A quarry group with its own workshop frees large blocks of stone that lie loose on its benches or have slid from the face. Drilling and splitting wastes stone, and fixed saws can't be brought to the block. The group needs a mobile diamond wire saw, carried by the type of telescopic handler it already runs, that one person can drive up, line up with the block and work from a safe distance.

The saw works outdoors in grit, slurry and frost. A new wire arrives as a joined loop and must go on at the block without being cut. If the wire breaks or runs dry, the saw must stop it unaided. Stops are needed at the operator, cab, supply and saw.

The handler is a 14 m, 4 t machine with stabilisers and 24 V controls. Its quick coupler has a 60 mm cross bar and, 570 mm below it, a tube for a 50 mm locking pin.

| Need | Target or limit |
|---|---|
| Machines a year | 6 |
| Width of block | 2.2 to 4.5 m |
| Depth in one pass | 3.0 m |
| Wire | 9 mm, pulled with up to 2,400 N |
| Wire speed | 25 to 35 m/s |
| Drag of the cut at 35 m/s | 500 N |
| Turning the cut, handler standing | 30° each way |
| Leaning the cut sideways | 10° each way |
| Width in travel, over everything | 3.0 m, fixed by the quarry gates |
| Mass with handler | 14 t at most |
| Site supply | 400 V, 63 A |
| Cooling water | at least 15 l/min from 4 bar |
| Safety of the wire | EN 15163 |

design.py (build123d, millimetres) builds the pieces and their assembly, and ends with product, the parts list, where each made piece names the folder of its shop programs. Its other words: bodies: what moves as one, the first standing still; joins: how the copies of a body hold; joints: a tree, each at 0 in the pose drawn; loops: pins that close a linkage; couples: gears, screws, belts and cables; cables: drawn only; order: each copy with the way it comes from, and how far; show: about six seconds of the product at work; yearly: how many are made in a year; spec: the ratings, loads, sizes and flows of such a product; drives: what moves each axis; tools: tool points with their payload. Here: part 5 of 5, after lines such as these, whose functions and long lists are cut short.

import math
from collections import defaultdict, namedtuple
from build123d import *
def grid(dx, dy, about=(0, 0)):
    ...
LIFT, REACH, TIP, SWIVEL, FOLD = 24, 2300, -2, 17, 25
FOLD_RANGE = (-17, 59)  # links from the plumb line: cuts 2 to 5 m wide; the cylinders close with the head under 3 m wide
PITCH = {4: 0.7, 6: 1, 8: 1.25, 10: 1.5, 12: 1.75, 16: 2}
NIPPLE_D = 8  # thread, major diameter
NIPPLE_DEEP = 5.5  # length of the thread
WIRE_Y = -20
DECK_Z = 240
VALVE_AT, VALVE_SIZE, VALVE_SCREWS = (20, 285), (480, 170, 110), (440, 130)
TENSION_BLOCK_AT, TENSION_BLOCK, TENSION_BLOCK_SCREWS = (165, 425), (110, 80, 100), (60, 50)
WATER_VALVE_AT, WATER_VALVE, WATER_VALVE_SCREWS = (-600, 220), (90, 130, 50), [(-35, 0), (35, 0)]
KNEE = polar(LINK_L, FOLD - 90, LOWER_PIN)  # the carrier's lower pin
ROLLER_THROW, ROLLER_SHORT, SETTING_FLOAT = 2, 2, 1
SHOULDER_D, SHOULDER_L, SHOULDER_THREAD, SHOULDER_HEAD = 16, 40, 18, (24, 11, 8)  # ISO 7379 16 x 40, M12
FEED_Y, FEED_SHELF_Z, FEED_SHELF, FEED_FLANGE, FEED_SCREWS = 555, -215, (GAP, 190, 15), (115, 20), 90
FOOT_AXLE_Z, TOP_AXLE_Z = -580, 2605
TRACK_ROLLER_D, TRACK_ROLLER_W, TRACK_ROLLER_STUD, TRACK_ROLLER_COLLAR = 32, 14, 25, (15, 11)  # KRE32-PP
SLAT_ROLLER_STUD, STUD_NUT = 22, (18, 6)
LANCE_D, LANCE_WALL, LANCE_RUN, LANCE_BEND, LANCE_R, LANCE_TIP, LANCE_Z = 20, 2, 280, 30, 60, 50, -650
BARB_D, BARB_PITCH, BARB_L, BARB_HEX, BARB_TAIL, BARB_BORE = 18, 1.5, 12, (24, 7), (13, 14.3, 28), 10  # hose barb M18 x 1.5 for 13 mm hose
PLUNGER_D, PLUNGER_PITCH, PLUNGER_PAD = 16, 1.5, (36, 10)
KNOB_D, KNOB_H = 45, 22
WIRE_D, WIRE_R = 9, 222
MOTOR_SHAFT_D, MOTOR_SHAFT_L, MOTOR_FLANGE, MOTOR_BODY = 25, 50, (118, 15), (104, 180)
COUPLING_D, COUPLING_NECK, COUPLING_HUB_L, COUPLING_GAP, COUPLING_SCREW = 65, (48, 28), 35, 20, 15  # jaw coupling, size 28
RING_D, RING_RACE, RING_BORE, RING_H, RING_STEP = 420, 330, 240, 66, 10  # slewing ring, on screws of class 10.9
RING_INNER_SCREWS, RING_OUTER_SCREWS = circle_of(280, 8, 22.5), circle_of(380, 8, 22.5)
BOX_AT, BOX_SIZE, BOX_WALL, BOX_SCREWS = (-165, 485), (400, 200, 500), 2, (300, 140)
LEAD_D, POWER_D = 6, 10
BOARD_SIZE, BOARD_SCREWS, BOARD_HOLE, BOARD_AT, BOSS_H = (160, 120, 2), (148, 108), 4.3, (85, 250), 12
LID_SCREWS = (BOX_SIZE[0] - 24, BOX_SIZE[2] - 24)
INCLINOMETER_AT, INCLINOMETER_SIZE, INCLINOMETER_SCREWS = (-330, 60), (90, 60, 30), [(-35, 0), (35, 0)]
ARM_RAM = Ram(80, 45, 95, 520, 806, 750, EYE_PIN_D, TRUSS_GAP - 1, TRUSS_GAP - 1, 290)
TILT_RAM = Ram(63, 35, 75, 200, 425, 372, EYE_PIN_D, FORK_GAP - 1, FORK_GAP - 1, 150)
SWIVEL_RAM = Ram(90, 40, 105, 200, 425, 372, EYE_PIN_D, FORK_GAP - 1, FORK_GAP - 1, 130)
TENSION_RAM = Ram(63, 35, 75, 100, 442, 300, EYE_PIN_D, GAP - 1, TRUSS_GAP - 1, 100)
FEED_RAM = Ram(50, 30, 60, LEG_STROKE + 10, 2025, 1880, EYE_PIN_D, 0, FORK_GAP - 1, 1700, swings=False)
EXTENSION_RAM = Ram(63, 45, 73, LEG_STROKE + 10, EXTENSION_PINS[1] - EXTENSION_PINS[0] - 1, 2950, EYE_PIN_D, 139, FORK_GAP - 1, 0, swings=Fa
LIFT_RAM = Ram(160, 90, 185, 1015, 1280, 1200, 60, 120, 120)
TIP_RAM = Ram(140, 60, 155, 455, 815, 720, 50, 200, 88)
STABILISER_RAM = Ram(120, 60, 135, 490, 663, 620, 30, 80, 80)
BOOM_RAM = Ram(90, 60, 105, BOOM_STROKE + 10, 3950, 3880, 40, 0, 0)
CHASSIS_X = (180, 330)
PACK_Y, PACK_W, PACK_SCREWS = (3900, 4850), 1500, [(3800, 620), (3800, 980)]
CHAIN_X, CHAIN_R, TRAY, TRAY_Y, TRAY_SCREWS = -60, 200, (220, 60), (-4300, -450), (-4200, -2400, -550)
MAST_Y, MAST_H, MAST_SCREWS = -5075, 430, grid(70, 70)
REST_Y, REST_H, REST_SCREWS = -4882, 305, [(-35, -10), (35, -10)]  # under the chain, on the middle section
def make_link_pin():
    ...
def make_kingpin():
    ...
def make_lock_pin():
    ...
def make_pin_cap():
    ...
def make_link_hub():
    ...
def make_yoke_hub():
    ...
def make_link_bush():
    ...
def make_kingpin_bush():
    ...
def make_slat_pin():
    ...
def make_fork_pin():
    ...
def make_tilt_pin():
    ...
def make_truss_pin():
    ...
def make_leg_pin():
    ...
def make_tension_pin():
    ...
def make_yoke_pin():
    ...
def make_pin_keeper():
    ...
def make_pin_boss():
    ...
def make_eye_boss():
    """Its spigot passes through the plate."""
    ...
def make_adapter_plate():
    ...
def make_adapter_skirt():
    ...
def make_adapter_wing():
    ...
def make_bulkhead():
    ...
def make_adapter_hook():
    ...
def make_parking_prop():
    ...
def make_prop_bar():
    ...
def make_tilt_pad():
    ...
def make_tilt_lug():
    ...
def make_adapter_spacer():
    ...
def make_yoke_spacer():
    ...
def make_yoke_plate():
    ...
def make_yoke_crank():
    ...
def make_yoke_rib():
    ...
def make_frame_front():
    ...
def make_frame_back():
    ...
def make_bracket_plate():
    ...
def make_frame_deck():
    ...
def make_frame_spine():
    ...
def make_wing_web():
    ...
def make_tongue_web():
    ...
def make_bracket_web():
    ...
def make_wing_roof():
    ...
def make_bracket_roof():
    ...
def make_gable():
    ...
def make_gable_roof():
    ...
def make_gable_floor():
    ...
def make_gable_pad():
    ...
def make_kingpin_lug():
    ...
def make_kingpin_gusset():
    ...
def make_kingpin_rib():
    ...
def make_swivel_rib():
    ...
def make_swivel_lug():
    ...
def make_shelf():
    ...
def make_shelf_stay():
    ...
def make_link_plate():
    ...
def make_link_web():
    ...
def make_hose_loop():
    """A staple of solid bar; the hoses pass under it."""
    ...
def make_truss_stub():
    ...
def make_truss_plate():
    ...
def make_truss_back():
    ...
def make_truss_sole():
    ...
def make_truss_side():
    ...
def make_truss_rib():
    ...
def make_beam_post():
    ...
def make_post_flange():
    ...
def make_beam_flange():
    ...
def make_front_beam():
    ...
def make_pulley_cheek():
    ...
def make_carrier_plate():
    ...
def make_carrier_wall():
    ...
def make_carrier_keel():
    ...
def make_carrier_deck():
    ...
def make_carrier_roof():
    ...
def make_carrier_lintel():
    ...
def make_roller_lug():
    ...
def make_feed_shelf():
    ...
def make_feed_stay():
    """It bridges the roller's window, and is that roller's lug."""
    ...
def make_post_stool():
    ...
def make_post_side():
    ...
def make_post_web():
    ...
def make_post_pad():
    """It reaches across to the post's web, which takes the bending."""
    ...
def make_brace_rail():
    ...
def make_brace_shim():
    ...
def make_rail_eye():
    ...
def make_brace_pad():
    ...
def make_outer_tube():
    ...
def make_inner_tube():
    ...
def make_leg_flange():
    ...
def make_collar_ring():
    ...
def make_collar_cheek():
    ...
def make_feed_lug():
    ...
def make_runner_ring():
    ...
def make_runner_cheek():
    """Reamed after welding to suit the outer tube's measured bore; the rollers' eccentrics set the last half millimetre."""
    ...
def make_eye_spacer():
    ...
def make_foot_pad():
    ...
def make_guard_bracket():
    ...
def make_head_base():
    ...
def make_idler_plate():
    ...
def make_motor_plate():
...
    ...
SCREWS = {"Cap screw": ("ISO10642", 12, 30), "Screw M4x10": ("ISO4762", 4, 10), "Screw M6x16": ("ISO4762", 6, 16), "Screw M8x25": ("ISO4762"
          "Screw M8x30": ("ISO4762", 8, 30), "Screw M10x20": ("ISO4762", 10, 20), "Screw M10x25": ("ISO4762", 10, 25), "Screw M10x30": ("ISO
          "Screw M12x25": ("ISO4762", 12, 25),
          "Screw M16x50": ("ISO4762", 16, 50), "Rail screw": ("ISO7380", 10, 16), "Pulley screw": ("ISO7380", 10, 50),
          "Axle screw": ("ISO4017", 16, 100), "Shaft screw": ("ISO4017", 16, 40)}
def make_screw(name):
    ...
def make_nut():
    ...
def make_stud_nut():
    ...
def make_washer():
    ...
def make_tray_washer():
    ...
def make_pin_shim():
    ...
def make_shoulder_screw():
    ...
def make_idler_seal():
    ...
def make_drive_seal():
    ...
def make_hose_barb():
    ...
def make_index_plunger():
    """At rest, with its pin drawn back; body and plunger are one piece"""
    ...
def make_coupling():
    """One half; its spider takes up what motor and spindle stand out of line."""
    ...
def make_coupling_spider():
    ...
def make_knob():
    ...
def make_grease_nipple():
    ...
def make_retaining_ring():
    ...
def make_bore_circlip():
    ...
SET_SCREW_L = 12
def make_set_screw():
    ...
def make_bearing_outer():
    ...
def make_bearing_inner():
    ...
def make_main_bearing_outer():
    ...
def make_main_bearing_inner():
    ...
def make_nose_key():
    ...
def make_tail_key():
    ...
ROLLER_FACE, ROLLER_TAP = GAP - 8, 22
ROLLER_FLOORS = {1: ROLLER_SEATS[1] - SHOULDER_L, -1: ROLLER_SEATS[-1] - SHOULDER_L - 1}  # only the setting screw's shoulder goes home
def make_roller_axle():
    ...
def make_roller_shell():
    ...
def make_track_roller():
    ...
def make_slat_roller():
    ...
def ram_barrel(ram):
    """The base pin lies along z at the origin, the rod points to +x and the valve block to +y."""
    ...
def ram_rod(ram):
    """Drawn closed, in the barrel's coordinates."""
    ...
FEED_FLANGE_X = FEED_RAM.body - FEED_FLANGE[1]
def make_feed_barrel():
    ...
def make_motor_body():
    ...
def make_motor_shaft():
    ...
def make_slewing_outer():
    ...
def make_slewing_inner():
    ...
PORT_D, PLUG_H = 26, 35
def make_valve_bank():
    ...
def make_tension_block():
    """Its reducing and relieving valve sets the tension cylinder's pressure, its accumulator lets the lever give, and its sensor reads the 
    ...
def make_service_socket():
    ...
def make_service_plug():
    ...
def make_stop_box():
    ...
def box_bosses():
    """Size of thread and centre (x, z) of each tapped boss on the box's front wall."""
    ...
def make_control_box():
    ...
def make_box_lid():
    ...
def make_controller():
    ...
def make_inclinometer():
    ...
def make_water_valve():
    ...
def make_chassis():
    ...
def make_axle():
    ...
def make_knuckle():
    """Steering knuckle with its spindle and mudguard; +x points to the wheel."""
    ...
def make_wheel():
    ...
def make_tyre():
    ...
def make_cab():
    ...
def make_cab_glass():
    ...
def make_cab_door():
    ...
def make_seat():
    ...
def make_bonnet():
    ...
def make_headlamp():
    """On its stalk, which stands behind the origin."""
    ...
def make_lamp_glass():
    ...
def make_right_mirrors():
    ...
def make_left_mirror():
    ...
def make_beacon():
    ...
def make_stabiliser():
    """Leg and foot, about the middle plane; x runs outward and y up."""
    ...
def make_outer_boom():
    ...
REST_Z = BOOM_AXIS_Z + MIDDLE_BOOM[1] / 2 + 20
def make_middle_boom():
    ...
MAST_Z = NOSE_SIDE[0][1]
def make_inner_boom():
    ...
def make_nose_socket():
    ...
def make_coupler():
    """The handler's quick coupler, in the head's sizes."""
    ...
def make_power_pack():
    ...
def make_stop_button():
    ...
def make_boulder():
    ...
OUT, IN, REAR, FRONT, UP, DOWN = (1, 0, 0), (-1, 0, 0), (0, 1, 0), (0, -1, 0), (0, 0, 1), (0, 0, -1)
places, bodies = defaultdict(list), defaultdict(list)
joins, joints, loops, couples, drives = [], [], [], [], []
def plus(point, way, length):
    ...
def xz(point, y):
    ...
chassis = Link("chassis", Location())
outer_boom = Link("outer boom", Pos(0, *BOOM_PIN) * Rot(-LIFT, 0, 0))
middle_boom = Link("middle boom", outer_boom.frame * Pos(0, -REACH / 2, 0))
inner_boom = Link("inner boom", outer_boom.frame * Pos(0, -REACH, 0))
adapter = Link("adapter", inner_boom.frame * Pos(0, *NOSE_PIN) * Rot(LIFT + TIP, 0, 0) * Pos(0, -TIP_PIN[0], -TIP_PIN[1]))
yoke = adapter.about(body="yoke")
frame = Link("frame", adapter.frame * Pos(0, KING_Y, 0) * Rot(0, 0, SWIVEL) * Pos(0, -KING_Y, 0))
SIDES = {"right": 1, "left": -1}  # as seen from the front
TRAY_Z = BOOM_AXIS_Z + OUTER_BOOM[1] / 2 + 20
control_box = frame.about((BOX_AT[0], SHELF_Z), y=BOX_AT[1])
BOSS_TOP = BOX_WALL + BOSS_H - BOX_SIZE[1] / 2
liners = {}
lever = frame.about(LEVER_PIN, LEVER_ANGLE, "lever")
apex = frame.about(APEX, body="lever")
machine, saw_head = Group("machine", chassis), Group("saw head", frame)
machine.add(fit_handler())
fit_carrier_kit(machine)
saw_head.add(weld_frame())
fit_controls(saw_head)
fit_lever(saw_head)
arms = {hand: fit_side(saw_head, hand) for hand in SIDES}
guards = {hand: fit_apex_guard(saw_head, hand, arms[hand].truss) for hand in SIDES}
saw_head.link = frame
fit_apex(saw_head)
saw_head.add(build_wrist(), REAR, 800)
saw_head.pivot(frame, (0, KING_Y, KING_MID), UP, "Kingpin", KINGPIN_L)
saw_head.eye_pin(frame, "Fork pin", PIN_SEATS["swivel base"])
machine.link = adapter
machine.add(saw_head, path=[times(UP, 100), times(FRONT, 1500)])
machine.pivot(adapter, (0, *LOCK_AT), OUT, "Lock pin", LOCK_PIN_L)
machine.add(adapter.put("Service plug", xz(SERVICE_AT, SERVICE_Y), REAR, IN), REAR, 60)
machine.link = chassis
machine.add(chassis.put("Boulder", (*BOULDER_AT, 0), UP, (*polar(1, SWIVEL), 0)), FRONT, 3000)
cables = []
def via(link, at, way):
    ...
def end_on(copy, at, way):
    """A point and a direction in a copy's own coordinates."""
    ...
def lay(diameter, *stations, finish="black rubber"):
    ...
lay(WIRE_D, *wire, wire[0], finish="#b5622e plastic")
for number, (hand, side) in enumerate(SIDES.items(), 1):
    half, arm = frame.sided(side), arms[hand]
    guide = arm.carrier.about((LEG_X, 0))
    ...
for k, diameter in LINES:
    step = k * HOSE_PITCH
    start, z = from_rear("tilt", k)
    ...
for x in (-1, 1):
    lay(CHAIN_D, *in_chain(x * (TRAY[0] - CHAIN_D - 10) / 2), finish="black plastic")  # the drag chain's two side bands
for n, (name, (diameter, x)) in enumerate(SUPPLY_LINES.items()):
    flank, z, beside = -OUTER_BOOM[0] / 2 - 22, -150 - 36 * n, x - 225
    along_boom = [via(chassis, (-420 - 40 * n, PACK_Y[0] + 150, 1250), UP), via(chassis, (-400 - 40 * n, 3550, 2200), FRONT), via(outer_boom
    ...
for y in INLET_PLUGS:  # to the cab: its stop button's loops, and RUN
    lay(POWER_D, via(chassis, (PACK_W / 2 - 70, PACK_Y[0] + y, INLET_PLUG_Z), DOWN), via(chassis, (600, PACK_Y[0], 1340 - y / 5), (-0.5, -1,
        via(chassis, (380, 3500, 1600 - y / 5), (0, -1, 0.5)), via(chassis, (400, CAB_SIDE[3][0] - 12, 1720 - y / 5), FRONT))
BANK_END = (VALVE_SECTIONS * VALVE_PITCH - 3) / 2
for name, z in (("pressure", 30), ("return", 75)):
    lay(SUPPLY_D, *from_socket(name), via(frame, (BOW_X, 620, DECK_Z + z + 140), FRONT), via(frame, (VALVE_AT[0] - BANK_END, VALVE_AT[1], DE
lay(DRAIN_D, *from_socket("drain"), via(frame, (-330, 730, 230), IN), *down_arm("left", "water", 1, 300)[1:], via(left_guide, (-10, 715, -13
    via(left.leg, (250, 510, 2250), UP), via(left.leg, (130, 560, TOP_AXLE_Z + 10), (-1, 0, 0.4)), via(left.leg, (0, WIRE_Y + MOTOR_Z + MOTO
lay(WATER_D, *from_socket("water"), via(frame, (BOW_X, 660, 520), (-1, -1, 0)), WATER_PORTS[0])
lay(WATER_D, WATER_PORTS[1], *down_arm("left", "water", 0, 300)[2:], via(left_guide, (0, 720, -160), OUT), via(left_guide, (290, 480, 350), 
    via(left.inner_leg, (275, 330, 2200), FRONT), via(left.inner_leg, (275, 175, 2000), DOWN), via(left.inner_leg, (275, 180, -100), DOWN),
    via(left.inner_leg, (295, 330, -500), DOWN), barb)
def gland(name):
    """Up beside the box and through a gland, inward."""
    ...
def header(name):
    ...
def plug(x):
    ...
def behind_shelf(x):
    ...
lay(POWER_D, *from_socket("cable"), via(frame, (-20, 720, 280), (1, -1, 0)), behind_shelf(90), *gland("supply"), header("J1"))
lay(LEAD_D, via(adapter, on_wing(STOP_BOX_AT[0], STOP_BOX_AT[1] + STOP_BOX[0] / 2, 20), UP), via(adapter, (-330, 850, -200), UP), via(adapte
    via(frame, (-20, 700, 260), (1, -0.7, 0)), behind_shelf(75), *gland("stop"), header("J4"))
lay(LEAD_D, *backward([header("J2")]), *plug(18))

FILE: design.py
lay(POWER_D, via(frame, (VALVE_AT[0] + BANK_END, VALVE_AT[1] + 30, DECK_Z + 55), OUT), via(frame, (285, 335, 380), UP), via(frame, (200, 372, 560), IN),
    via(frame, (85, 410, 620), UP), *gland("valves"), via(control_box, (165, 10, 300), DOWN), header("J3"))
lay(LEAD_D, end_on("Tension block-1", (-25, 0, TENSION_BLOCK[2] + PLUG_H), UP), *gland("tension"), *plug(6))
lay(LEAD_D, end_on("Tension block-1", (20, 0, TENSION_BLOCK[2] + PLUG_H), UP), *gland("reducer"), *plug(0))
for module, name, (_, width, height), x, pin in (("Inclinometer-1", "inclinometer", INCLINOMETER_SIZE, 62, -18), ("Water valve-1", "water", WATER_VALVE, 50, -6)):
    lay(LEAD_D, end_on(module, (0, -width / 4, height + 12), UP), via(frame, (-230, 590, 165 + x), OUT), via(frame, (-20, 610, 175 + x), OUT), behind_shelf(x), *gland(name), *plug(pin))


def placed(name, piece):
    return [place * piece for place in places[name]]


if __name__ == "__main__":
    assembly = Compound(children=[
        *placed("Adapter plate", make_adapter_plate()),  # Adapter plate
        *placed("Adapter skirt", make_adapter_skirt()),  # Adapter skirt
        *placed("Adapter hook", make_adapter_hook()),  # Adapter hook
        *placed("Parking prop", make_parking_prop()),  # Parking prop
        *placed("Prop bar", make_prop_bar()),  # Prop bar
        *placed("Adapter wing", make_adapter_wing()),  # Adapter wing
        *placed("Bulkhead", make_bulkhead()),  # Bulkhead
        *placed("Tilt pad", make_tilt_pad()),  # Tilt pad
        *placed("Tilt lug", make_tilt_lug()),  # Tilt lug
        *placed("Adapter spacer", make_adapter_spacer()),  # Adapter spacer
        *placed("Yoke spacer", make_yoke_spacer()),  # Yoke spacer
        *placed("Yoke plate", make_yoke_plate()),  # Yoke plate
        *placed("Yoke crank", make_yoke_crank()),  # Yoke crank
        *placed("Yoke rib", make_yoke_rib()),  # Yoke rib
        *placed("Yoke hub", make_yoke_hub()),  # Yoke hub
        *placed("Frame front", make_frame_front()),  # Frame front
        *placed("Frame back", make_frame_back()),  # Frame back
        *placed("Bracket plate", make_bracket_plate()),  # Bracket plate
        *placed("Frame deck", make_frame_deck()),  # Frame deck
        *placed("Frame spine", make_frame_spine()),  # Frame spine
        *placed("Wing web", make_wing_web()),  # Wing web
        *placed("Tongue web", make_tongue_web()),  # Tongue web
        *placed("Bracket web", make_bracket_web()),  # Bracket web
        *placed("Wing roof", make_wing_roof()),  # Wing roof
        *placed("Bracket roof", make_bracket_roof()),  # Bracket roof
        *placed("Gable", make_gable()),  # Gable
        *placed("Gable roof", make_gable_roof()),  # Gable roof
        *placed("Gable floor", make_gable_floor()),  # Gable floor
        *placed("Gable pad", make_gable_pad()),  # Gable pad
        *placed("Kingpin lug", make_kingpin_lug()),  # Kingpin lug
        *placed("Kingpin gusset", make_kingpin_gusset()),  # Kingpin gusset
        *placed("Kingpin rib", make_kingpin_rib()),  # Kingpin rib
        *placed("Swivel lug", make_swivel_lug()),  # Swivel lug
        *placed("Swivel rib", make_swivel_rib()),  # Swivel rib
        *placed("Shelf", make_shelf()),  # Shelf
        *placed("Shelf stay", make_shelf_stay()),  # Shelf stay
        *placed("Link plate", make_link_plate()),  # Link plate
        *placed("Link web", make_link_web()),  # Link web
        *placed("Link hub", make_link_hub()),  # Link hub
        *placed("Hose loop", make_hose_loop()),  # Hose loop
        *placed("Lever plate", make_lever_plate()),  # Lever plate
        *placed("Lever top", make_lever_top()),  # Lever top
        *placed("Lever throat", make_lever_throat()),  # Lever throat
        *placed("Lever sole", make_lever_sole()),  # Lever sole
        *placed("Lever boss", make_lever_boss()),  # Lever boss
        *placed("Truss stub", make_truss_stub()),  # Truss stub
        *placed("Truss plate", make_truss_plate()),  # Truss plate
        *placed("Truss back", make_truss_back()),  # Truss back
        *placed("Truss sole", make_truss_sole()),  # Truss sole
        *placed("Truss side", make_truss_side()),  # Truss side
        *placed("Truss rib", make_truss_rib()),  # Truss rib
        *placed("Truss boss", make_truss_boss()),  # Truss boss
        *placed("Beam post", make_beam_post()),  # Beam post
        *placed("Post flange", make_post_flange()),  # Post flange
        *placed("Beam flange", make_beam_flange()),  # Beam flange
        *placed("Front beam", make_front_beam()),  # Front beam
        *placed("Pulley cheek", make_pulley_cheek()),  # Pulley cheek
        *placed("Carrier plate", make_carrier_plate()),  # Carrier plate
        *placed("Carrier wall", make_carrier_wall()),  # Carrier wall
        *placed("Carrier keel", make_carrier_keel()),  # Carrier keel
        *placed("Carrier deck", make_carrier_deck()),  # Carrier deck
        *placed("Carrier roof", make_carrier_roof()),  # Carrier roof
        *placed("Carrier lintel", make_carrier_lintel()),  # Carrier lintel
        *placed("Roller lug", make_roller_lug()),  # Roller lug
        *placed("Feed shelf", make_feed_shelf()),  # Feed shelf
        *placed("Feed stay", make_feed_stay()),  # Feed stay
        *placed("Brace rail", make_brace_rail()),  # Brace rail
        *placed("Brace shim", make_brace_shim()),  # Brace shim
        *placed("Rail eye", make_rail_eye()),  # Rail eye
        *placed("Outer tube", make_outer_tube()),  # Outer tube
        *placed("Inner tube", make_inner_tube()),  # Inner tube
        *placed("Leg flange", make_leg_flange()),  # Leg flange
        *placed("Collar ring", make_collar_ring()),  # Collar ring
        *placed("Collar cheek", make_collar_cheek()),  # Collar cheek
        *placed("Feed lug", make_feed_lug()),  # Feed lug
        *placed("Runner ring", make_runner_ring()),  # Runner ring
        *placed("Runner cheek", make_runner_cheek()),  # Runner cheek
        *placed("Foot pad", make_foot_pad()),  # Foot pad
        *placed("Leg boss", make_leg_boss()),  # Leg boss
        *placed("Guard bracket", make_guard_bracket()),  # Guard bracket
        *placed("Head base", make_head_base()),  # Head base
        *placed("Idler plate", make_idler_plate()),  # Idler plate
        *placed("Motor plate", make_motor_plate()),  # Motor plate
        *placed("Head stay", make_head_stay()),  # Head stay
        *placed("Post stool", make_post_stool()),  # Post stool
        *placed("Drive housing", make_drive_housing()),  # Drive housing
        *placed("Chain mast", make_chain_mast()),  # Chain mast
        *placed("Chain rest", make_chain_rest()),  # Chain rest
        *placed("Post side", make_post_side()),  # Post side
        *placed("Post web", make_post_web()),  # Post web
        *placed("Post pad", make_post_pad()),  # Post pad
        *placed("Hood cover", make_hood_cover()),  # Hood cover
        *placed("Hood back", make_hood_back()),  # Hood back
        *placed("Hood rim", make_hood_rim()),  # Hood rim
        *placed("Upper guard", make_upper_guard()),  # Upper guard
        *placed("Right guard", make_right_guard()),  # Right guard
        *placed("Left guard", make_left_guard()),  # Left guard
        *placed("Guard pad", make_guard_pad()),  # Guard pad
        *placed("Apex guard", make_apex_guard()),  # Apex guard
        *placed("Plunger pad", make_plunger_pad()),  # Plunger pad
        *placed("Index plunger", make_index_plunger()),  # Index plunger
        *placed("Guard eye", make_guard_eye()),  # Guard eye
        *placed("Slat", make_slat()),  # Slat
        *placed("Slat tongue", make_slat_tongue()),  # Slat tongue
        *placed("Slat arm", make_slat_arm()),  # Slat arm
        *placed("Apex cover", make_apex_cover()),  # Apex cover
        *placed("Apex back", make_apex_back()),  # Apex back
        *placed("Apex rim", make_apex_rim()),  # Apex rim
        *placed("Pin cap", make_pin_cap()),  # Pin cap
        *placed("Water lance", make_water_lance()),  # Water lance
        *placed("Lance cap", make_lance_cap()),  # Lance cap
        *placed("Lance socket", make_lance_socket()),  # Lance socket
        *placed("Hose barb", make_hose_barb()),  # Hose barb
        *placed("Wear shoe", make_wear_shoe()),  # Wear shoe
        *placed("Chain tray", make_chain_tray()),  # Chain tray
        *placed("Eye spacer", make_eye_spacer()),  # Eye spacer
        *placed("Shaft spacer", make_shaft_spacer()),  # Shaft spacer
        *placed("Link pin", make_link_pin()),  # Link pin
        *placed("Kingpin", make_kingpin()),  # Kingpin
        *placed("Lock pin", make_lock_pin()),  # Lock pin
        *placed("Slat pin", make_slat_pin()),  # Slat pin
        *placed("Fork pin", make_fork_pin()),  # Fork pin
        *placed("Tilt pin", make_tilt_pin()),  # Tilt pin
        *placed("Truss pin", make_truss_pin()),  # Truss pin
        *placed("Leg pin", make_leg_pin()),  # Leg pin
        *placed("Tension pin", make_tension_pin()),  # Tension pin
        *placed("Yoke pin", make_yoke_pin()),  # Yoke pin
        *placed("Pin keeper", make_pin_keeper()),  # Pin keeper
        *placed("Pin boss", make_pin_boss()),  # Pin boss
        *placed("Eye boss", make_eye_boss()),  # Eye boss
        *placed("Drive shaft", make_drive_shaft()),  # Drive shaft
        *placed("Axle sleeve", make_axle_sleeve()),  # Axle sleeve
        *placed("Coupling", make_coupling()),  # Coupling
        *placed("Coupling spider", make_coupling_spider()),  # Coupling spider
        *placed("Idler seal", make_idler_seal()),  # Idler seal
        *placed("Drive seal", make_drive_seal()),  # Drive seal
        *placed("Idler hub", make_idler_hub()),  # Idler hub
        *placed("Drive hub", make_drive_hub()),  # Drive hub
        *placed("Axle washer", make_axle_washer()),  # Axle washer
        *placed("Shaft washer", make_shaft_washer()),  # Shaft washer
        *placed("Link bush", make_link_bush()),  # Link bush
        *placed("Kingpin bush", make_kingpin_bush()),  # Kingpin bush
        *placed("Guard washer", make_guard_washer()),  # Guard washer
        *placed("Pulley half", make_pulley_half()),  # Pulley half
        *placed("Hub cap", make_hub_cap()),  # Hub cap
        *placed("Post guide", make_post_guide()),  # Post guide
        *placed("Brace pad", make_brace_pad()),  # Brace pad
        *placed("Seal strip", make_seal_strip()),  # Seal strip
        *placed("Stop board", make_stop_board()),  # Stop board
        *placed("Cap screw", make_screw("Cap screw")),  # Cap screw
        *placed("Screw M4x10", make_screw("Screw M4x10")),  # Screw M4x10
        *placed("Screw M6x16", make_screw("Screw M6x16")),  # Screw M6x16
        *placed("Screw M8x25", make_screw("Screw M8x25")),  # Screw M8x25
        *placed("Screw M8x30", make_screw("Screw M8x30")),  # Screw M8x30
        *placed("Screw M10x20", make_screw("Screw M10x20")),  # Screw M10x20
        *placed("Screw M10x25", make_screw("Screw M10x25")),  # Screw M10x25
        *placed("Screw M10x30", make_screw("Screw M10x30")),  # Screw M10x30
        *placed("Screw M12x25", make_screw("Screw M12x25")),  # Screw M12x25
        *placed("Screw M16x50", make_screw("Screw M16x50")),  # Screw M16x50
        *placed("Rail screw", make_screw("Rail screw")),  # Rail screw
        *placed("Pulley screw", make_screw("Pulley screw")),  # Pulley screw
        *placed("Axle screw", make_screw("Axle screw")),  # Axle screw
        *placed("Shaft screw", make_screw("Shaft screw")),  # Shaft screw
        *placed("Nut", make_nut()),  # Nut
        *placed("Stud nut", make_stud_nut()),  # Stud nut
        *placed("Washer", make_washer()),  # Washer
        *placed("Tray washer", make_tray_washer()),  # Tray washer
        *placed("Knob", make_knob()),  # Knob
        *placed("Set screw", make_set_screw()),  # Set screw
        *placed("Grease nipple", make_grease_nipple()),  # Grease nipple
        *placed("Retaining ring", make_retaining_ring()),  # Retaining ring
        *placed("Pin shim", make_pin_shim()),  # Pin shim
        *placed("Bore circlip", make_bore_circlip()),  # Bore circlip
        *placed("Bearing outer", make_bearing_outer()),  # Bearing outer
        *placed("Bearing inner", make_bearing_inner()),  # Bearing inner
        *placed("Main bearing outer", make_main_bearing_outer()),  # Main bearing outer
        *placed("Main bearing inner", make_main_bearing_inner()),  # Main bearing inner
        *placed("Nose key", make_nose_key()),  # Nose key
        *placed("Tail key", make_tail_key()),  # Tail key
        *placed("Pulley liner", make_pulley_liner()),  # Pulley liner
        *placed("Roller axle", make_roller_axle()),  # Roller axle
        *placed("Roller shell", make_roller_shell()),  # Roller shell
        *placed("Shoulder screw", make_shoulder_screw()),  # Shoulder screw
        *placed("Track roller", make_track_roller()),  # Track roller
        *placed("Slat roller", make_slat_roller()),  # Slat roller
        *placed("Slewing outer", make_slewing_outer()),  # Slewing outer
        *placed("Slewing inner", make_slewing_inner()),  # Slewing inner
        *placed("Motor body", make_motor_body()),  # Motor body
        *placed("Motor shaft", make_motor_shaft()),  # Motor shaft
        *placed("Arm barrel", ram_barrel(ARM_RAM)),  # Arm barrel
        *placed("Arm rod", ram_rod(ARM_RAM)),  # Arm rod
        *placed("Tilt barrel", ram_barrel(TILT_RAM)),  # Tilt barrel
        *placed("Tilt rod", ram_rod(TILT_RAM)),  # Tilt rod
        *placed("Swivel barrel", ram_barrel(SWIVEL_RAM)),  # Swivel barrel
        *placed("Swivel rod", ram_rod(SWIVEL_RAM)),  # Swivel rod
        *placed("Tension barrel", ram_barrel(TENSION_RAM)),  # Tension barrel
        *placed("Tension rod", ram_rod(TENSION_RAM)),  # Tension rod
        *placed("Feed barrel", make_feed_barrel()),  # Feed barrel
        *placed("Feed rod", ram_rod(FEED_RAM)),  # Feed rod
        *placed("Extension barrel", ram_barrel(EXTENSION_RAM)),  # Extension barrel
        *placed("Extension rod", ram_rod(EXTENSION_RAM)),  # Extension rod
        *placed("Valve bank", make_valve_bank()),  # Valve bank
        *placed("Control box", make_control_box()),  # Control box
        *placed("Box lid", make_box_lid()),  # Box lid
        *placed("Controller", make_controller()),  # Controller
        *placed("Inclinometer", make_inclinometer()),  # Inclinometer
        *placed("Tension block", make_tension_block()),  # Tension block
        *placed("Water valve", make_water_valve()),  # Water valve
        *placed("Service socket", make_service_socket()),  # Service socket
        *placed("Service plug", make_service_plug()),  # Service plug
        *placed("Stop box", make_stop_box()),  # Stop box
        *placed("Head stop", make_stop_button()),  # Head stop
        *placed("Power pack", make_power_pack()),  # Power pack
        *placed("Stop button", make_stop_button()),  # Stop button
        *placed("Chassis", make_chassis()),  # Chassis
        *placed("Cab", make_cab()),  # Cab
        *placed("Cab glass", make_cab_glass()),  # Cab glass
        *placed("Cab door", make_cab_door()),  # Cab door
        *placed("Seat", make_seat()),  # Seat
        *placed("Bonnet", make_bonnet()),  # Bonnet
        *placed("Right mirrors", make_right_mirrors()),  # Right mirrors
        *placed("Left mirror", make_left_mirror()),  # Left mirror
        *placed("Beacon", make_beacon()),  # Beacon
        *placed("Cab stop", make_stop_button()),  # Cab stop
        *placed("Nose socket", make_nose_socket()),  # Nose socket
        *placed("Axle", make_axle()),  # Axle
        *placed("Knuckle", make_knuckle()),  # Knuckle
        *placed("Wheel", make_wheel()),  # Wheel
        *placed("Tyre", make_tyre()),  # Tyre
        *placed("Stabiliser", make_stabiliser()),  # Stabiliser
        *placed("Stabiliser barrel", ram_barrel(STABILISER_RAM)),  # Stabiliser barrel
        *placed("Stabiliser rod", ram_rod(STABILISER_RAM)),  # Stabiliser rod
        *placed("Headlamp", make_headlamp()),  # Headlamp
        *placed("Lamp glass", make_lamp_glass()),  # Lamp glass
        *placed("Outer boom", make_outer_boom()),  # Outer boom
        *placed("Middle boom", make_middle_boom()),  # Middle boom
        *placed("Inner boom", make_inner_boom()),  # Inner boom
        *placed("Coupler", make_coupler()),  # Coupler
        *placed("Lift barrel", ram_barrel(LIFT_RAM)),  # Lift barrel
        *placed("Lift rod", ram_rod(LIFT_RAM)),  # Lift rod
        *placed("Boom barrel", ram_barrel(BOOM_RAM)),  # Boom barrel
        *placed("Boom rod", ram_rod(BOOM_RAM)),  # Boom rod
        *placed("Tip barrel", ram_barrel(TIP_RAM)),  # Tip barrel
        *placed("Tip rod", ram_rod(TIP_RAM)),  # Tip rod
        *placed("Boulder", make_boulder()),  # Boulder
    ])


WHITE, DARK, BLACK = "#e4e6ea paint", "#2b2b2d paint", "black paint"
STEEL = "structural steel S355"


def made(material, finish, names):
    return {name: {"folder": name.lower().replace(" ", "_"), "material": material, "finish": finish} for name in names.split(", ")}


def unit(name, parts, **more):
    """The pieces of one bought unit: (finish, kilograms) for each."""
    return {piece: {"bought": name, "material": "steel", "finish": finish, "grams": round(1000 * kg, 1), **more} for piece, (finish, kg) in parts.items()}


def thread(size, start, way, length, male=False, pitch=None):
    return {"male": male, "d": size, "pitch": pitch or PITCH[size], "from": start, "to": plus(start, way, length)}


def cylinder(piece, ram, barrel_kg, rod_kg, valve="relieving load-holding valve"):
    name = f"hydraulic cylinder {ram.bore}/{ram.rod} x {ram.stroke}, 250 bar, with {valve} and stroke sensor"
    return unit(name + (", on sealed, greased eye bearings" if ram.swings else ""), {f"{piece} barrel": (WHITE, barrel_kg), f"{piece} rod": ("chrome", rod_kg)})


pieces = {
    **made(STEEL, WHITE, "Adapter plate, Adapter hook, Parking prop, Tilt pad, Tilt lug, Adapter spacer, Yoke spacer, Yoke plate, Yoke crank, Yoke rib, Yoke hub"),
    **made(STEEL, WHITE, "Prop bar, Adapter skirt, Adapter wing, Bulkhead, Pin keeper, Pin boss, Eye boss, Rail eye, Wear shoe, Plunger pad"),
    **made(STEEL, WHITE, "Frame front, Frame back, Bracket plate, Frame deck, Frame spine, Wing web, Tongue web, Bracket web, Wing roof, Bracket roof, Gable, Gable roof, Gable pad"),
    **made(STEEL, WHITE, "Kingpin lug, Kingpin gusset, Swivel lug, Swivel rib, Shelf, Shelf stay, Link plate, Link web, Link hub, Hose loop"),
    **made(STEEL, WHITE, "Lever plate, Lever top, Lever throat, Lever sole, Lever boss"),
    **made(STEEL, WHITE, "Truss stub, Truss plate, Truss back, Truss sole, Truss side, Truss rib, Truss boss, Beam post, Post flange, Beam flange, Front beam, Pulley cheek"),
    **made(STEEL, WHITE, "Carrier plate, Carrier wall, Carrier keel, Carrier deck, Carrier roof, Carrier lintel, Roller lug, Feed shelf, Feed stay, Brace rail"),
    **made(STEEL, WHITE, "Outer tube, Inner tube, Leg flange, Collar ring, Collar cheek, Feed lug, Runner ring, Runner cheek, Foot pad, Leg boss, Guard bracket"),
    **made(STEEL, WHITE, "Head base, Idler plate, Motor plate, Head stay, Post stool, Drive housing, Chain mast, Chain rest"),
    **made("mild steel S235", WHITE, "Post side, Post web, Post pad, Hood cover, Hood back, Hood rim, Upper guard, Right guard, Left guard, Guard pad"),
    **made("mild steel S235", WHITE, "Apex guard, Guard eye, Slat, Slat tongue, Slat arm, Apex cover, Apex back, Apex rim"),
    **made(STEEL, BLACK, "Pin cap, Water lance, Lance cap, Lance socket"),
    **made("mild steel S235", BLACK, "Chain tray"),
    **made("mild steel S235", "zinc steel", "Eye spacer, Brace shim"),
    **made("alloy steel 42CrMo4", "blackened steel", "Link pin, Kingpin, Lock pin, Slat pin, Fork pin, Tilt pin, Yoke pin, Truss pin, Leg pin, Tension pin, Drive shaft"),
    **made("steel C45", "blackened steel", "Axle sleeve, Shaft spacer"),
    **made("steel C45", WHITE, "Idler hub, Drive hub, Axle washer, Shaft washer"),
    **made("phosphor bronze", "bronze", "Link bush, Kingpin bush, Guard washer"),
    **made("aluminium 6061-T6", WHITE, "Pulley half"),
    **made("acetal (POM)", "black plastic", "Hub cap, Post guide"),
    **made("rubber EPDM", "black rubber", "Brace pad, Seal strip"),
    **made("FR4", "green plastic", "Stop board"),
    **made(STEEL, WHITE, "Gable floor, Kingpin rib"),
    **{name: {"bought": f"{standard} M{size}x{length}", "finish": WHITE if name == "Pulley screw" else "blackened steel"} for name, (standard, size, length) in SCREWS.items()},
    "Nut": {"bought": "ISO4032 M8"},
    "Stud nut": {"bought": "ISO4035 M12x1.5"},
    "Washer": {"bought": "ISO7089 M8"},
    "Tray washer": {"bought": "ISO7089 M10"},
    **unit("shim ring DIN 988 30 x 42 x 2", {"Pin shim": ("steel", 0.011)}),
    **unit("socket shoulder screw ISO 7379, shoulder 16 f9 x 40, thread M12", {"Shoulder screw": ("blackened steel", 0.11)}, threads=[thread(12, (0, 0, -SHOULDER_L), DOWN, SHOULDER_THREAD, True)]),
    **unit("rotary shaft seal 50 x 72 x 8, type AS, nbr", {"Idler seal": ("black rubber", 0.037)}, material="rubber"),
    **unit("rotary shaft seal 50 x 80 x 8, type AS, nbr", {"Drive seal": ("black rubber", 0.05)}, material="rubber"),

    **unit("hose barb fitting M18x1.5, hose 13 mm, straight, brass", {"Hose barb": ("brass", 0.055)}, material="brass",
           threads=[thread(BARB_D, (0, 0, -BARB_PITCH), DOWN, BARB_L - BARB_PITCH, True, BARB_PITCH)]),
    **unit("short index plunger M16x1.5, pin 8, with rest position", {"Index plunger": ("blackened steel", 0.06)},
           threads=[thread(PLUNGER_D, (0, 0, 0), DOWN, PLUNGER_PAD[1], True, PLUNGER_PITCH)]),
    **unit("jaw coupling hub, size 28, steel, bore 25 H7 with keyway", {"Coupling": ("blackened steel", 0.55)},
           threads=[thread(8, (-COUPLING_NECK[0] / 2, 0, COUPLING_SCREW), OUT, (COUPLING_NECK[0] - MOTOR_SHAFT_D) / 2)]),
    **unit("jaw coupling spider, size 28, 64 Shore D, 200 N m", {"Coupling spider": ("green plastic", 0.03)}, material="TPU"),
    "Knob": {"bought": "star knob DIN 6336, 45 mm, M12", "material": "PA6-GF30", "finish": "black plastic", "grams": 45, "threads": [thread(12, (0, 0, 0), UP, KNOB_H - 1.5)]},
    "Set screw": {"bought": f"ISO4026 M8x{SET_SCREW_L}"},
    **unit("grease nipple M8x1, DIN 71412 A, straight", {"Grease nipple": ("zinc steel", 0.0044)}, material="zinc steel",
           threads=[thread(NIPPLE_D, (0, 0, -NIPPLE_DEEP), UP, NIPPLE_DEEP, True, 1)]),
    **unit("spiral retaining ring for a 30 mm shaft, two turns, groove 28.6 x 1.6", {"Retaining ring": ("blackened spring steel", 0.0035)}, material="spring steel"),
    **unit("bore circlip DIN 472 80 x 2.5, groove 83.5 x 2.65", {"Bore circlip": ("blackened spring steel", 0.0244)}, material="spring steel"),
    **unit("deep-groove ball bearing 6208-2RS, 40 x 80 x 18", {"Bearing outer": ("steel", 0.24), "Bearing inner": ("steel", 0.13)}),
    **unit("sealed spherical roller bearing BS2-2208-2RS, 40 x 80 x 28", {"Main bearing outer": ("steel", 0.37), "Main bearing inner": ("steel", 0.2)}),
    **unit("parallel key DIN6885 A 10 x 8 x 50, steel C45", {"Nose key": ("steel", 0.03)}),
    **unit("parallel key DIN6885 A 8 x 7 x 32, steel C45", {"Tail key": ("steel", 0.013)}),
    "Pulley liner": {"bought": "wire saw pulley liner 454 x 400 x 29, T section, 70 Shore A, groove R5", "material": "rubber", "finish": "black rubber", "grams": 900},
    **unit("heavy guide roller 90 x 232 with polyurethane tread, on sealed ball bearings, axle bored 16 H7 and tapped M12 off centre", {"Roller axle": ("steel", 1.4), "Roller shell": ("#b9bcc2 paint", 3.6)}),
    **unit("stud track roller KRE32-PP with eccentric collar, sealed needle bearing", {"Track roller": ("steel", 0.1)},
           threads=[thread(12, (0, 0, -TRACK_ROLLER_STUD), UP, TRACK_ROLLER_STUD - TRACK_ROLLER_COLLAR[1], True, 1.5)]),
    **unit("guide roller 32 x 14 on a sealed ball bearing, stud M12 x 22", {"Slat roller": ("steel", 0.09)}, threads=[thread(12, (0, 0, 0), DOWN, SLAT_ROLLER_STUD, True)]),
    **unit("four-point slewing ring bearing 420 x 240 x 66, sealed", {"Slewing outer": (DARK, 20), "Slewing inner": (DARK, 15)}),
    **unit("hydraulic axial piston motor 32 cm3, 400 bar, ISO 3019-2 100 B4, with speed sensor", {"Motor body": (DARK, 8), "Motor shaft": ("steel", 3)}),
    **cylinder("Arm", ARM_RAM, 17, 12),
    **cylinder("Tilt", TILT_RAM, 6, 4),
    **cylinder("Swivel", SWIVEL_RAM, 11, 6),
    **cylinder("Tension", TENSION_RAM, 9, 5, "1.5 mm meter-in throttle check valve"),  # the lever gives freely, and rises at 60 mm/s of stroke if the wire breaks
    **cylinder("Feed", FEED_RAM, 16, 12),
    **cylinder("Extension", EXTENSION_RAM, 28, 38),
    **unit("proportional valve bank, 10 sections with port relief valves, CAN bus, separate solenoid supplies, 24 V 60 W, 350 bar", {"Valve bank": (BLACK, 45)}),
    **unit("sheet steel enclosure 400 x 500 x 200, IP66, with sealed lid and cable glands", {"Control box": ("#c9cac6 paint", 9), "Box lid": ("#c9cac6 paint", 4)}),
    **unit("mobile safety controller, CAN bus, 24 V 12 W", {"Controller": (DARK, 1.6)}),
    **unit("two-axis inclinometer, CAN bus, 24 V 1 W", {"Inclinometer": (DARK, 0.3)}),
    **unit("tensioning block with proportional reducing and relieving valve 24 V 12 W, seat valve, 0.75 l diaphragm accumulator at 50 bar and pressure sensor", {"Tension block": ("zinc steel", 9)}),
    **unit("solenoid water valve DN13 with flow switch, 24 V 6 W", {"Water valve": ("brass", 1.2)}, material="brass"),
    **unit("lever-locked flat-face multi-coupling, four lines and a keyed 12-pole plug", {"Service socket": ("zinc steel", 4), "Service plug": ("zinc steel", 3.5)}),
    **unit("emergency stop button in a sealed box, 40 mm, two break contacts", {"Stop box": ("#e8c21a plastic", 0.15), "Head stop": ("#c0281e plastic", 0.05)}, material="PC"),
    **unit("electro-hydraulic power pack 400 V 30 kW, earthed 63 A inlet with RCD, fused 24 V 10 A outlet, radio receiver, reset button and two-channel emergency stop",
           {"Power pack": (WHITE, 700), "Stop button": ("#c0281e plastic", 0.1)}),
    **unit("telescopic handler, 14 m, 4 t, with hydrostatic drive motor, hydraulic cylinders, stabilisers, EN 15000 overturning limiter and quick coupler", {
        "Chassis": (WHITE, 3650), "Cab": (DARK, 380), "Cab glass": ("#6fa39b glass", 60), "Cab door": ("#c4c0bc paint", 45), "Seat": (BLACK, 60),
        "Bonnet": ("#c4c0bc paint", 1100), "Right mirrors": (BLACK, 6), "Left mirror": (BLACK, 2), "Beacon": ("#f09a1a plastic", 0.5), "Axle": (DARK, 480),
        "Knuckle": (DARK, 90), "Wheel": ("#b9bcc2 paint", 90), "Tyre": ("black rubber", 110), "Stabiliser": (BLACK, 150), "Stabiliser barrel": (BLACK, 21),
        "Stabiliser rod": ("chrome", 15), "Headlamp": (BLACK, 4), "Lamp glass": ("#f4f1ea plastic", 0.2), "Outer boom": (WHITE, 620), "Middle boom": (DARK, 470),
        "Inner boom": (DARK, 560), "Coupler": (DARK, 110), "Lift barrel": (DARK, 100), "Lift rod": ("chrome", 70), "Boom barrel": (DARK, 70),
        "Boom rod": ("chrome", 60), "Tip barrel": (DARK, 35), "Tip rod": ("chrome", 22), "Cab stop": ("#c0281e plastic", 0.1), "Nose socket": ("#c0281e plastic", 0.6)}),
    "Boulder": {"bought": "quarry boulder", "material": "stone", "finish": "#b89c6e paint", "prop": True},
}
for piece, holes in {
    "Roller axle": [thread(12, (ROLLER_THROW, 0, end * floor), (0, 0, -end), ROLLER_TAP) for end, floor in ROLLER_FLOORS.items()],
    "Slewing outer": [thread(16, (x, y, RING_H), DOWN, 38) for x, y in RING_OUTER_SCREWS],
    "Feed barrel": [thread(10, (FEED_FLANGE_X, y, z), OUT, FEED_FLANGE[1]) for y, z in grid(FEED_SCREWS, FEED_SCREWS)],
    "Tension block": [thread(8, (x, y, 0), UP, 18) for x, y in grid(*TENSION_BLOCK_SCREWS)],
    "Control box": [*[thread(size, xz(p, BOSS_TOP), FRONT, BOSS_H) for size, p in box_bosses()], *[thread(8, (x, y, 0), UP, 18) for x, y in grid(*BOX_SCREWS)],
                    *[thread(6, xz(p, BOX_SIZE[1] / 2), FRONT, 18) for p in grid(*LID_SCREWS, (0, BOX_SIZE[2] / 2))]],
    "Chassis": [thread(16, (s * CHASSIS_X[1], y, z), (-s, 0, 0), 40) for s in (-1, 1) for y, z in PACK_SCREWS],
    "Outer boom": [thread(10, (CHAIN_X, y, TRAY_Z), DOWN, 22) for y in TRAY_SCREWS],
    "Middle boom": [thread(10, (CHAIN_X + x, REST_Y + y, REST_Z), DOWN, 20) for x, y in REST_SCREWS],
    "Inner boom": [thread(10, (CHAIN_X + x, MAST_Y + y, MAST_Z), DOWN, 20) for x, y in MAST_SCREWS],
}.items():
    pieces[piece]["threads"] = holes


def pose(lift=0, reach=0, tip=0, tilt=0, swivel=0, arms=0, tension=0, depth=0, wire=0, steering=0, stabilisers=0):
    """Feed and extension go in step, and the lever takes up the wire that folding either way frees, so that the loop keeps its length."""
    pair = {"arm": arms, "feed": depth / 2, "extension": depth / 2, "stabiliser": stabilisers, "front steering": steering, "rear steering": -steering}
    pulleys = {name: -wire if "store" in name else wire for name in liners}
    return {"lift": lift, "telescope 1": reach / 2, "telescope 2": reach / 2, "tip": tip, "side tilt": tilt, "swivel": swivel, "tension": tension,
            **{f"{hand} {name}": value for hand in SIDES for name, value in pair.items()}, **pulleys}


OPEN = {"arms": FOLD_RANGE[1] - FOLD, "tension": 17}
FOLDED = {"arms": FOLD_RANGE[0] - FOLD, "tension": 15, "reach": -REACH, "swivel": -SWIVEL, "wire": 2880}
show = [{"move": pose(lift=6, reach=1200, tip=8, tilt=8, swivel=-25, **OPEN), "seconds": 1.1},
        {"move": pose(wire=360, **OPEN), "seconds": 0.8},
        {"move": pose(depth=2700, wire=2520, **OPEN), "seconds": 2, "steady": True},
        {"move": pose(wire=2880, **OPEN), "seconds": 0.8},
        {"move": pose(wire=2880), "seconds": 0.6},
        {"move": pose(**FOLDED), "seconds": 0.8},
        {"move": pose(steering=15, stabilisers=50, **FOLDED), "seconds": 0.4}]

WIRE_TENSION = 2400  # N
spec = {"grams": 14000000, "volts": 24,
        "loads": [{"on": liners[f"{hand} foot pulley"], "newtons": round(math.sqrt(2) * WIRE_TENSION), "way": arms[hand].inner_leg.way((-1, 0, 1))} for hand in SIDES],
        "flows": [{"of": "water", "bar": 4, "bore": 3, "in": end_on("Hose barb-1", (0, 0, BARB_HEX[1]), DOWN)[1],
                   "out": end_on("Water lance-1", tuple(JET_AXES[0].offset((LANCE_D - LANCE_WALL) / 2).origin), DOWN)[1]}]}

# With the telescope over 4.5 m out and the boom under 55 degrees, the handler would not stand on a slope of 10 degrees, and at 7 m and low it would tip.
# Its overturning limiter forbids those poses, and frees stabilisers and travel only with the telescope drawn in; the ranges are given whole
product = {
    "name": "Mobile diamond wire saw",
    "yearly": 6,
    "pieces": pieces,
    "bodies": dict(bodies),
    "joins": joins,
    "joints": joints,
    "loops": loops,
    "couples": couples,
    "drives": drives,
    "tools": [{"on": liners["right foot pulley"], "at": frame.point((0, WIRE_Y, KNEE[1] + FOOT_AXLE_Z - WIRE_R)), "payload_kg": 0}],
    "cables": cables,
    "order": machine.steps,
    "show": show,
    "spec": spec,
}
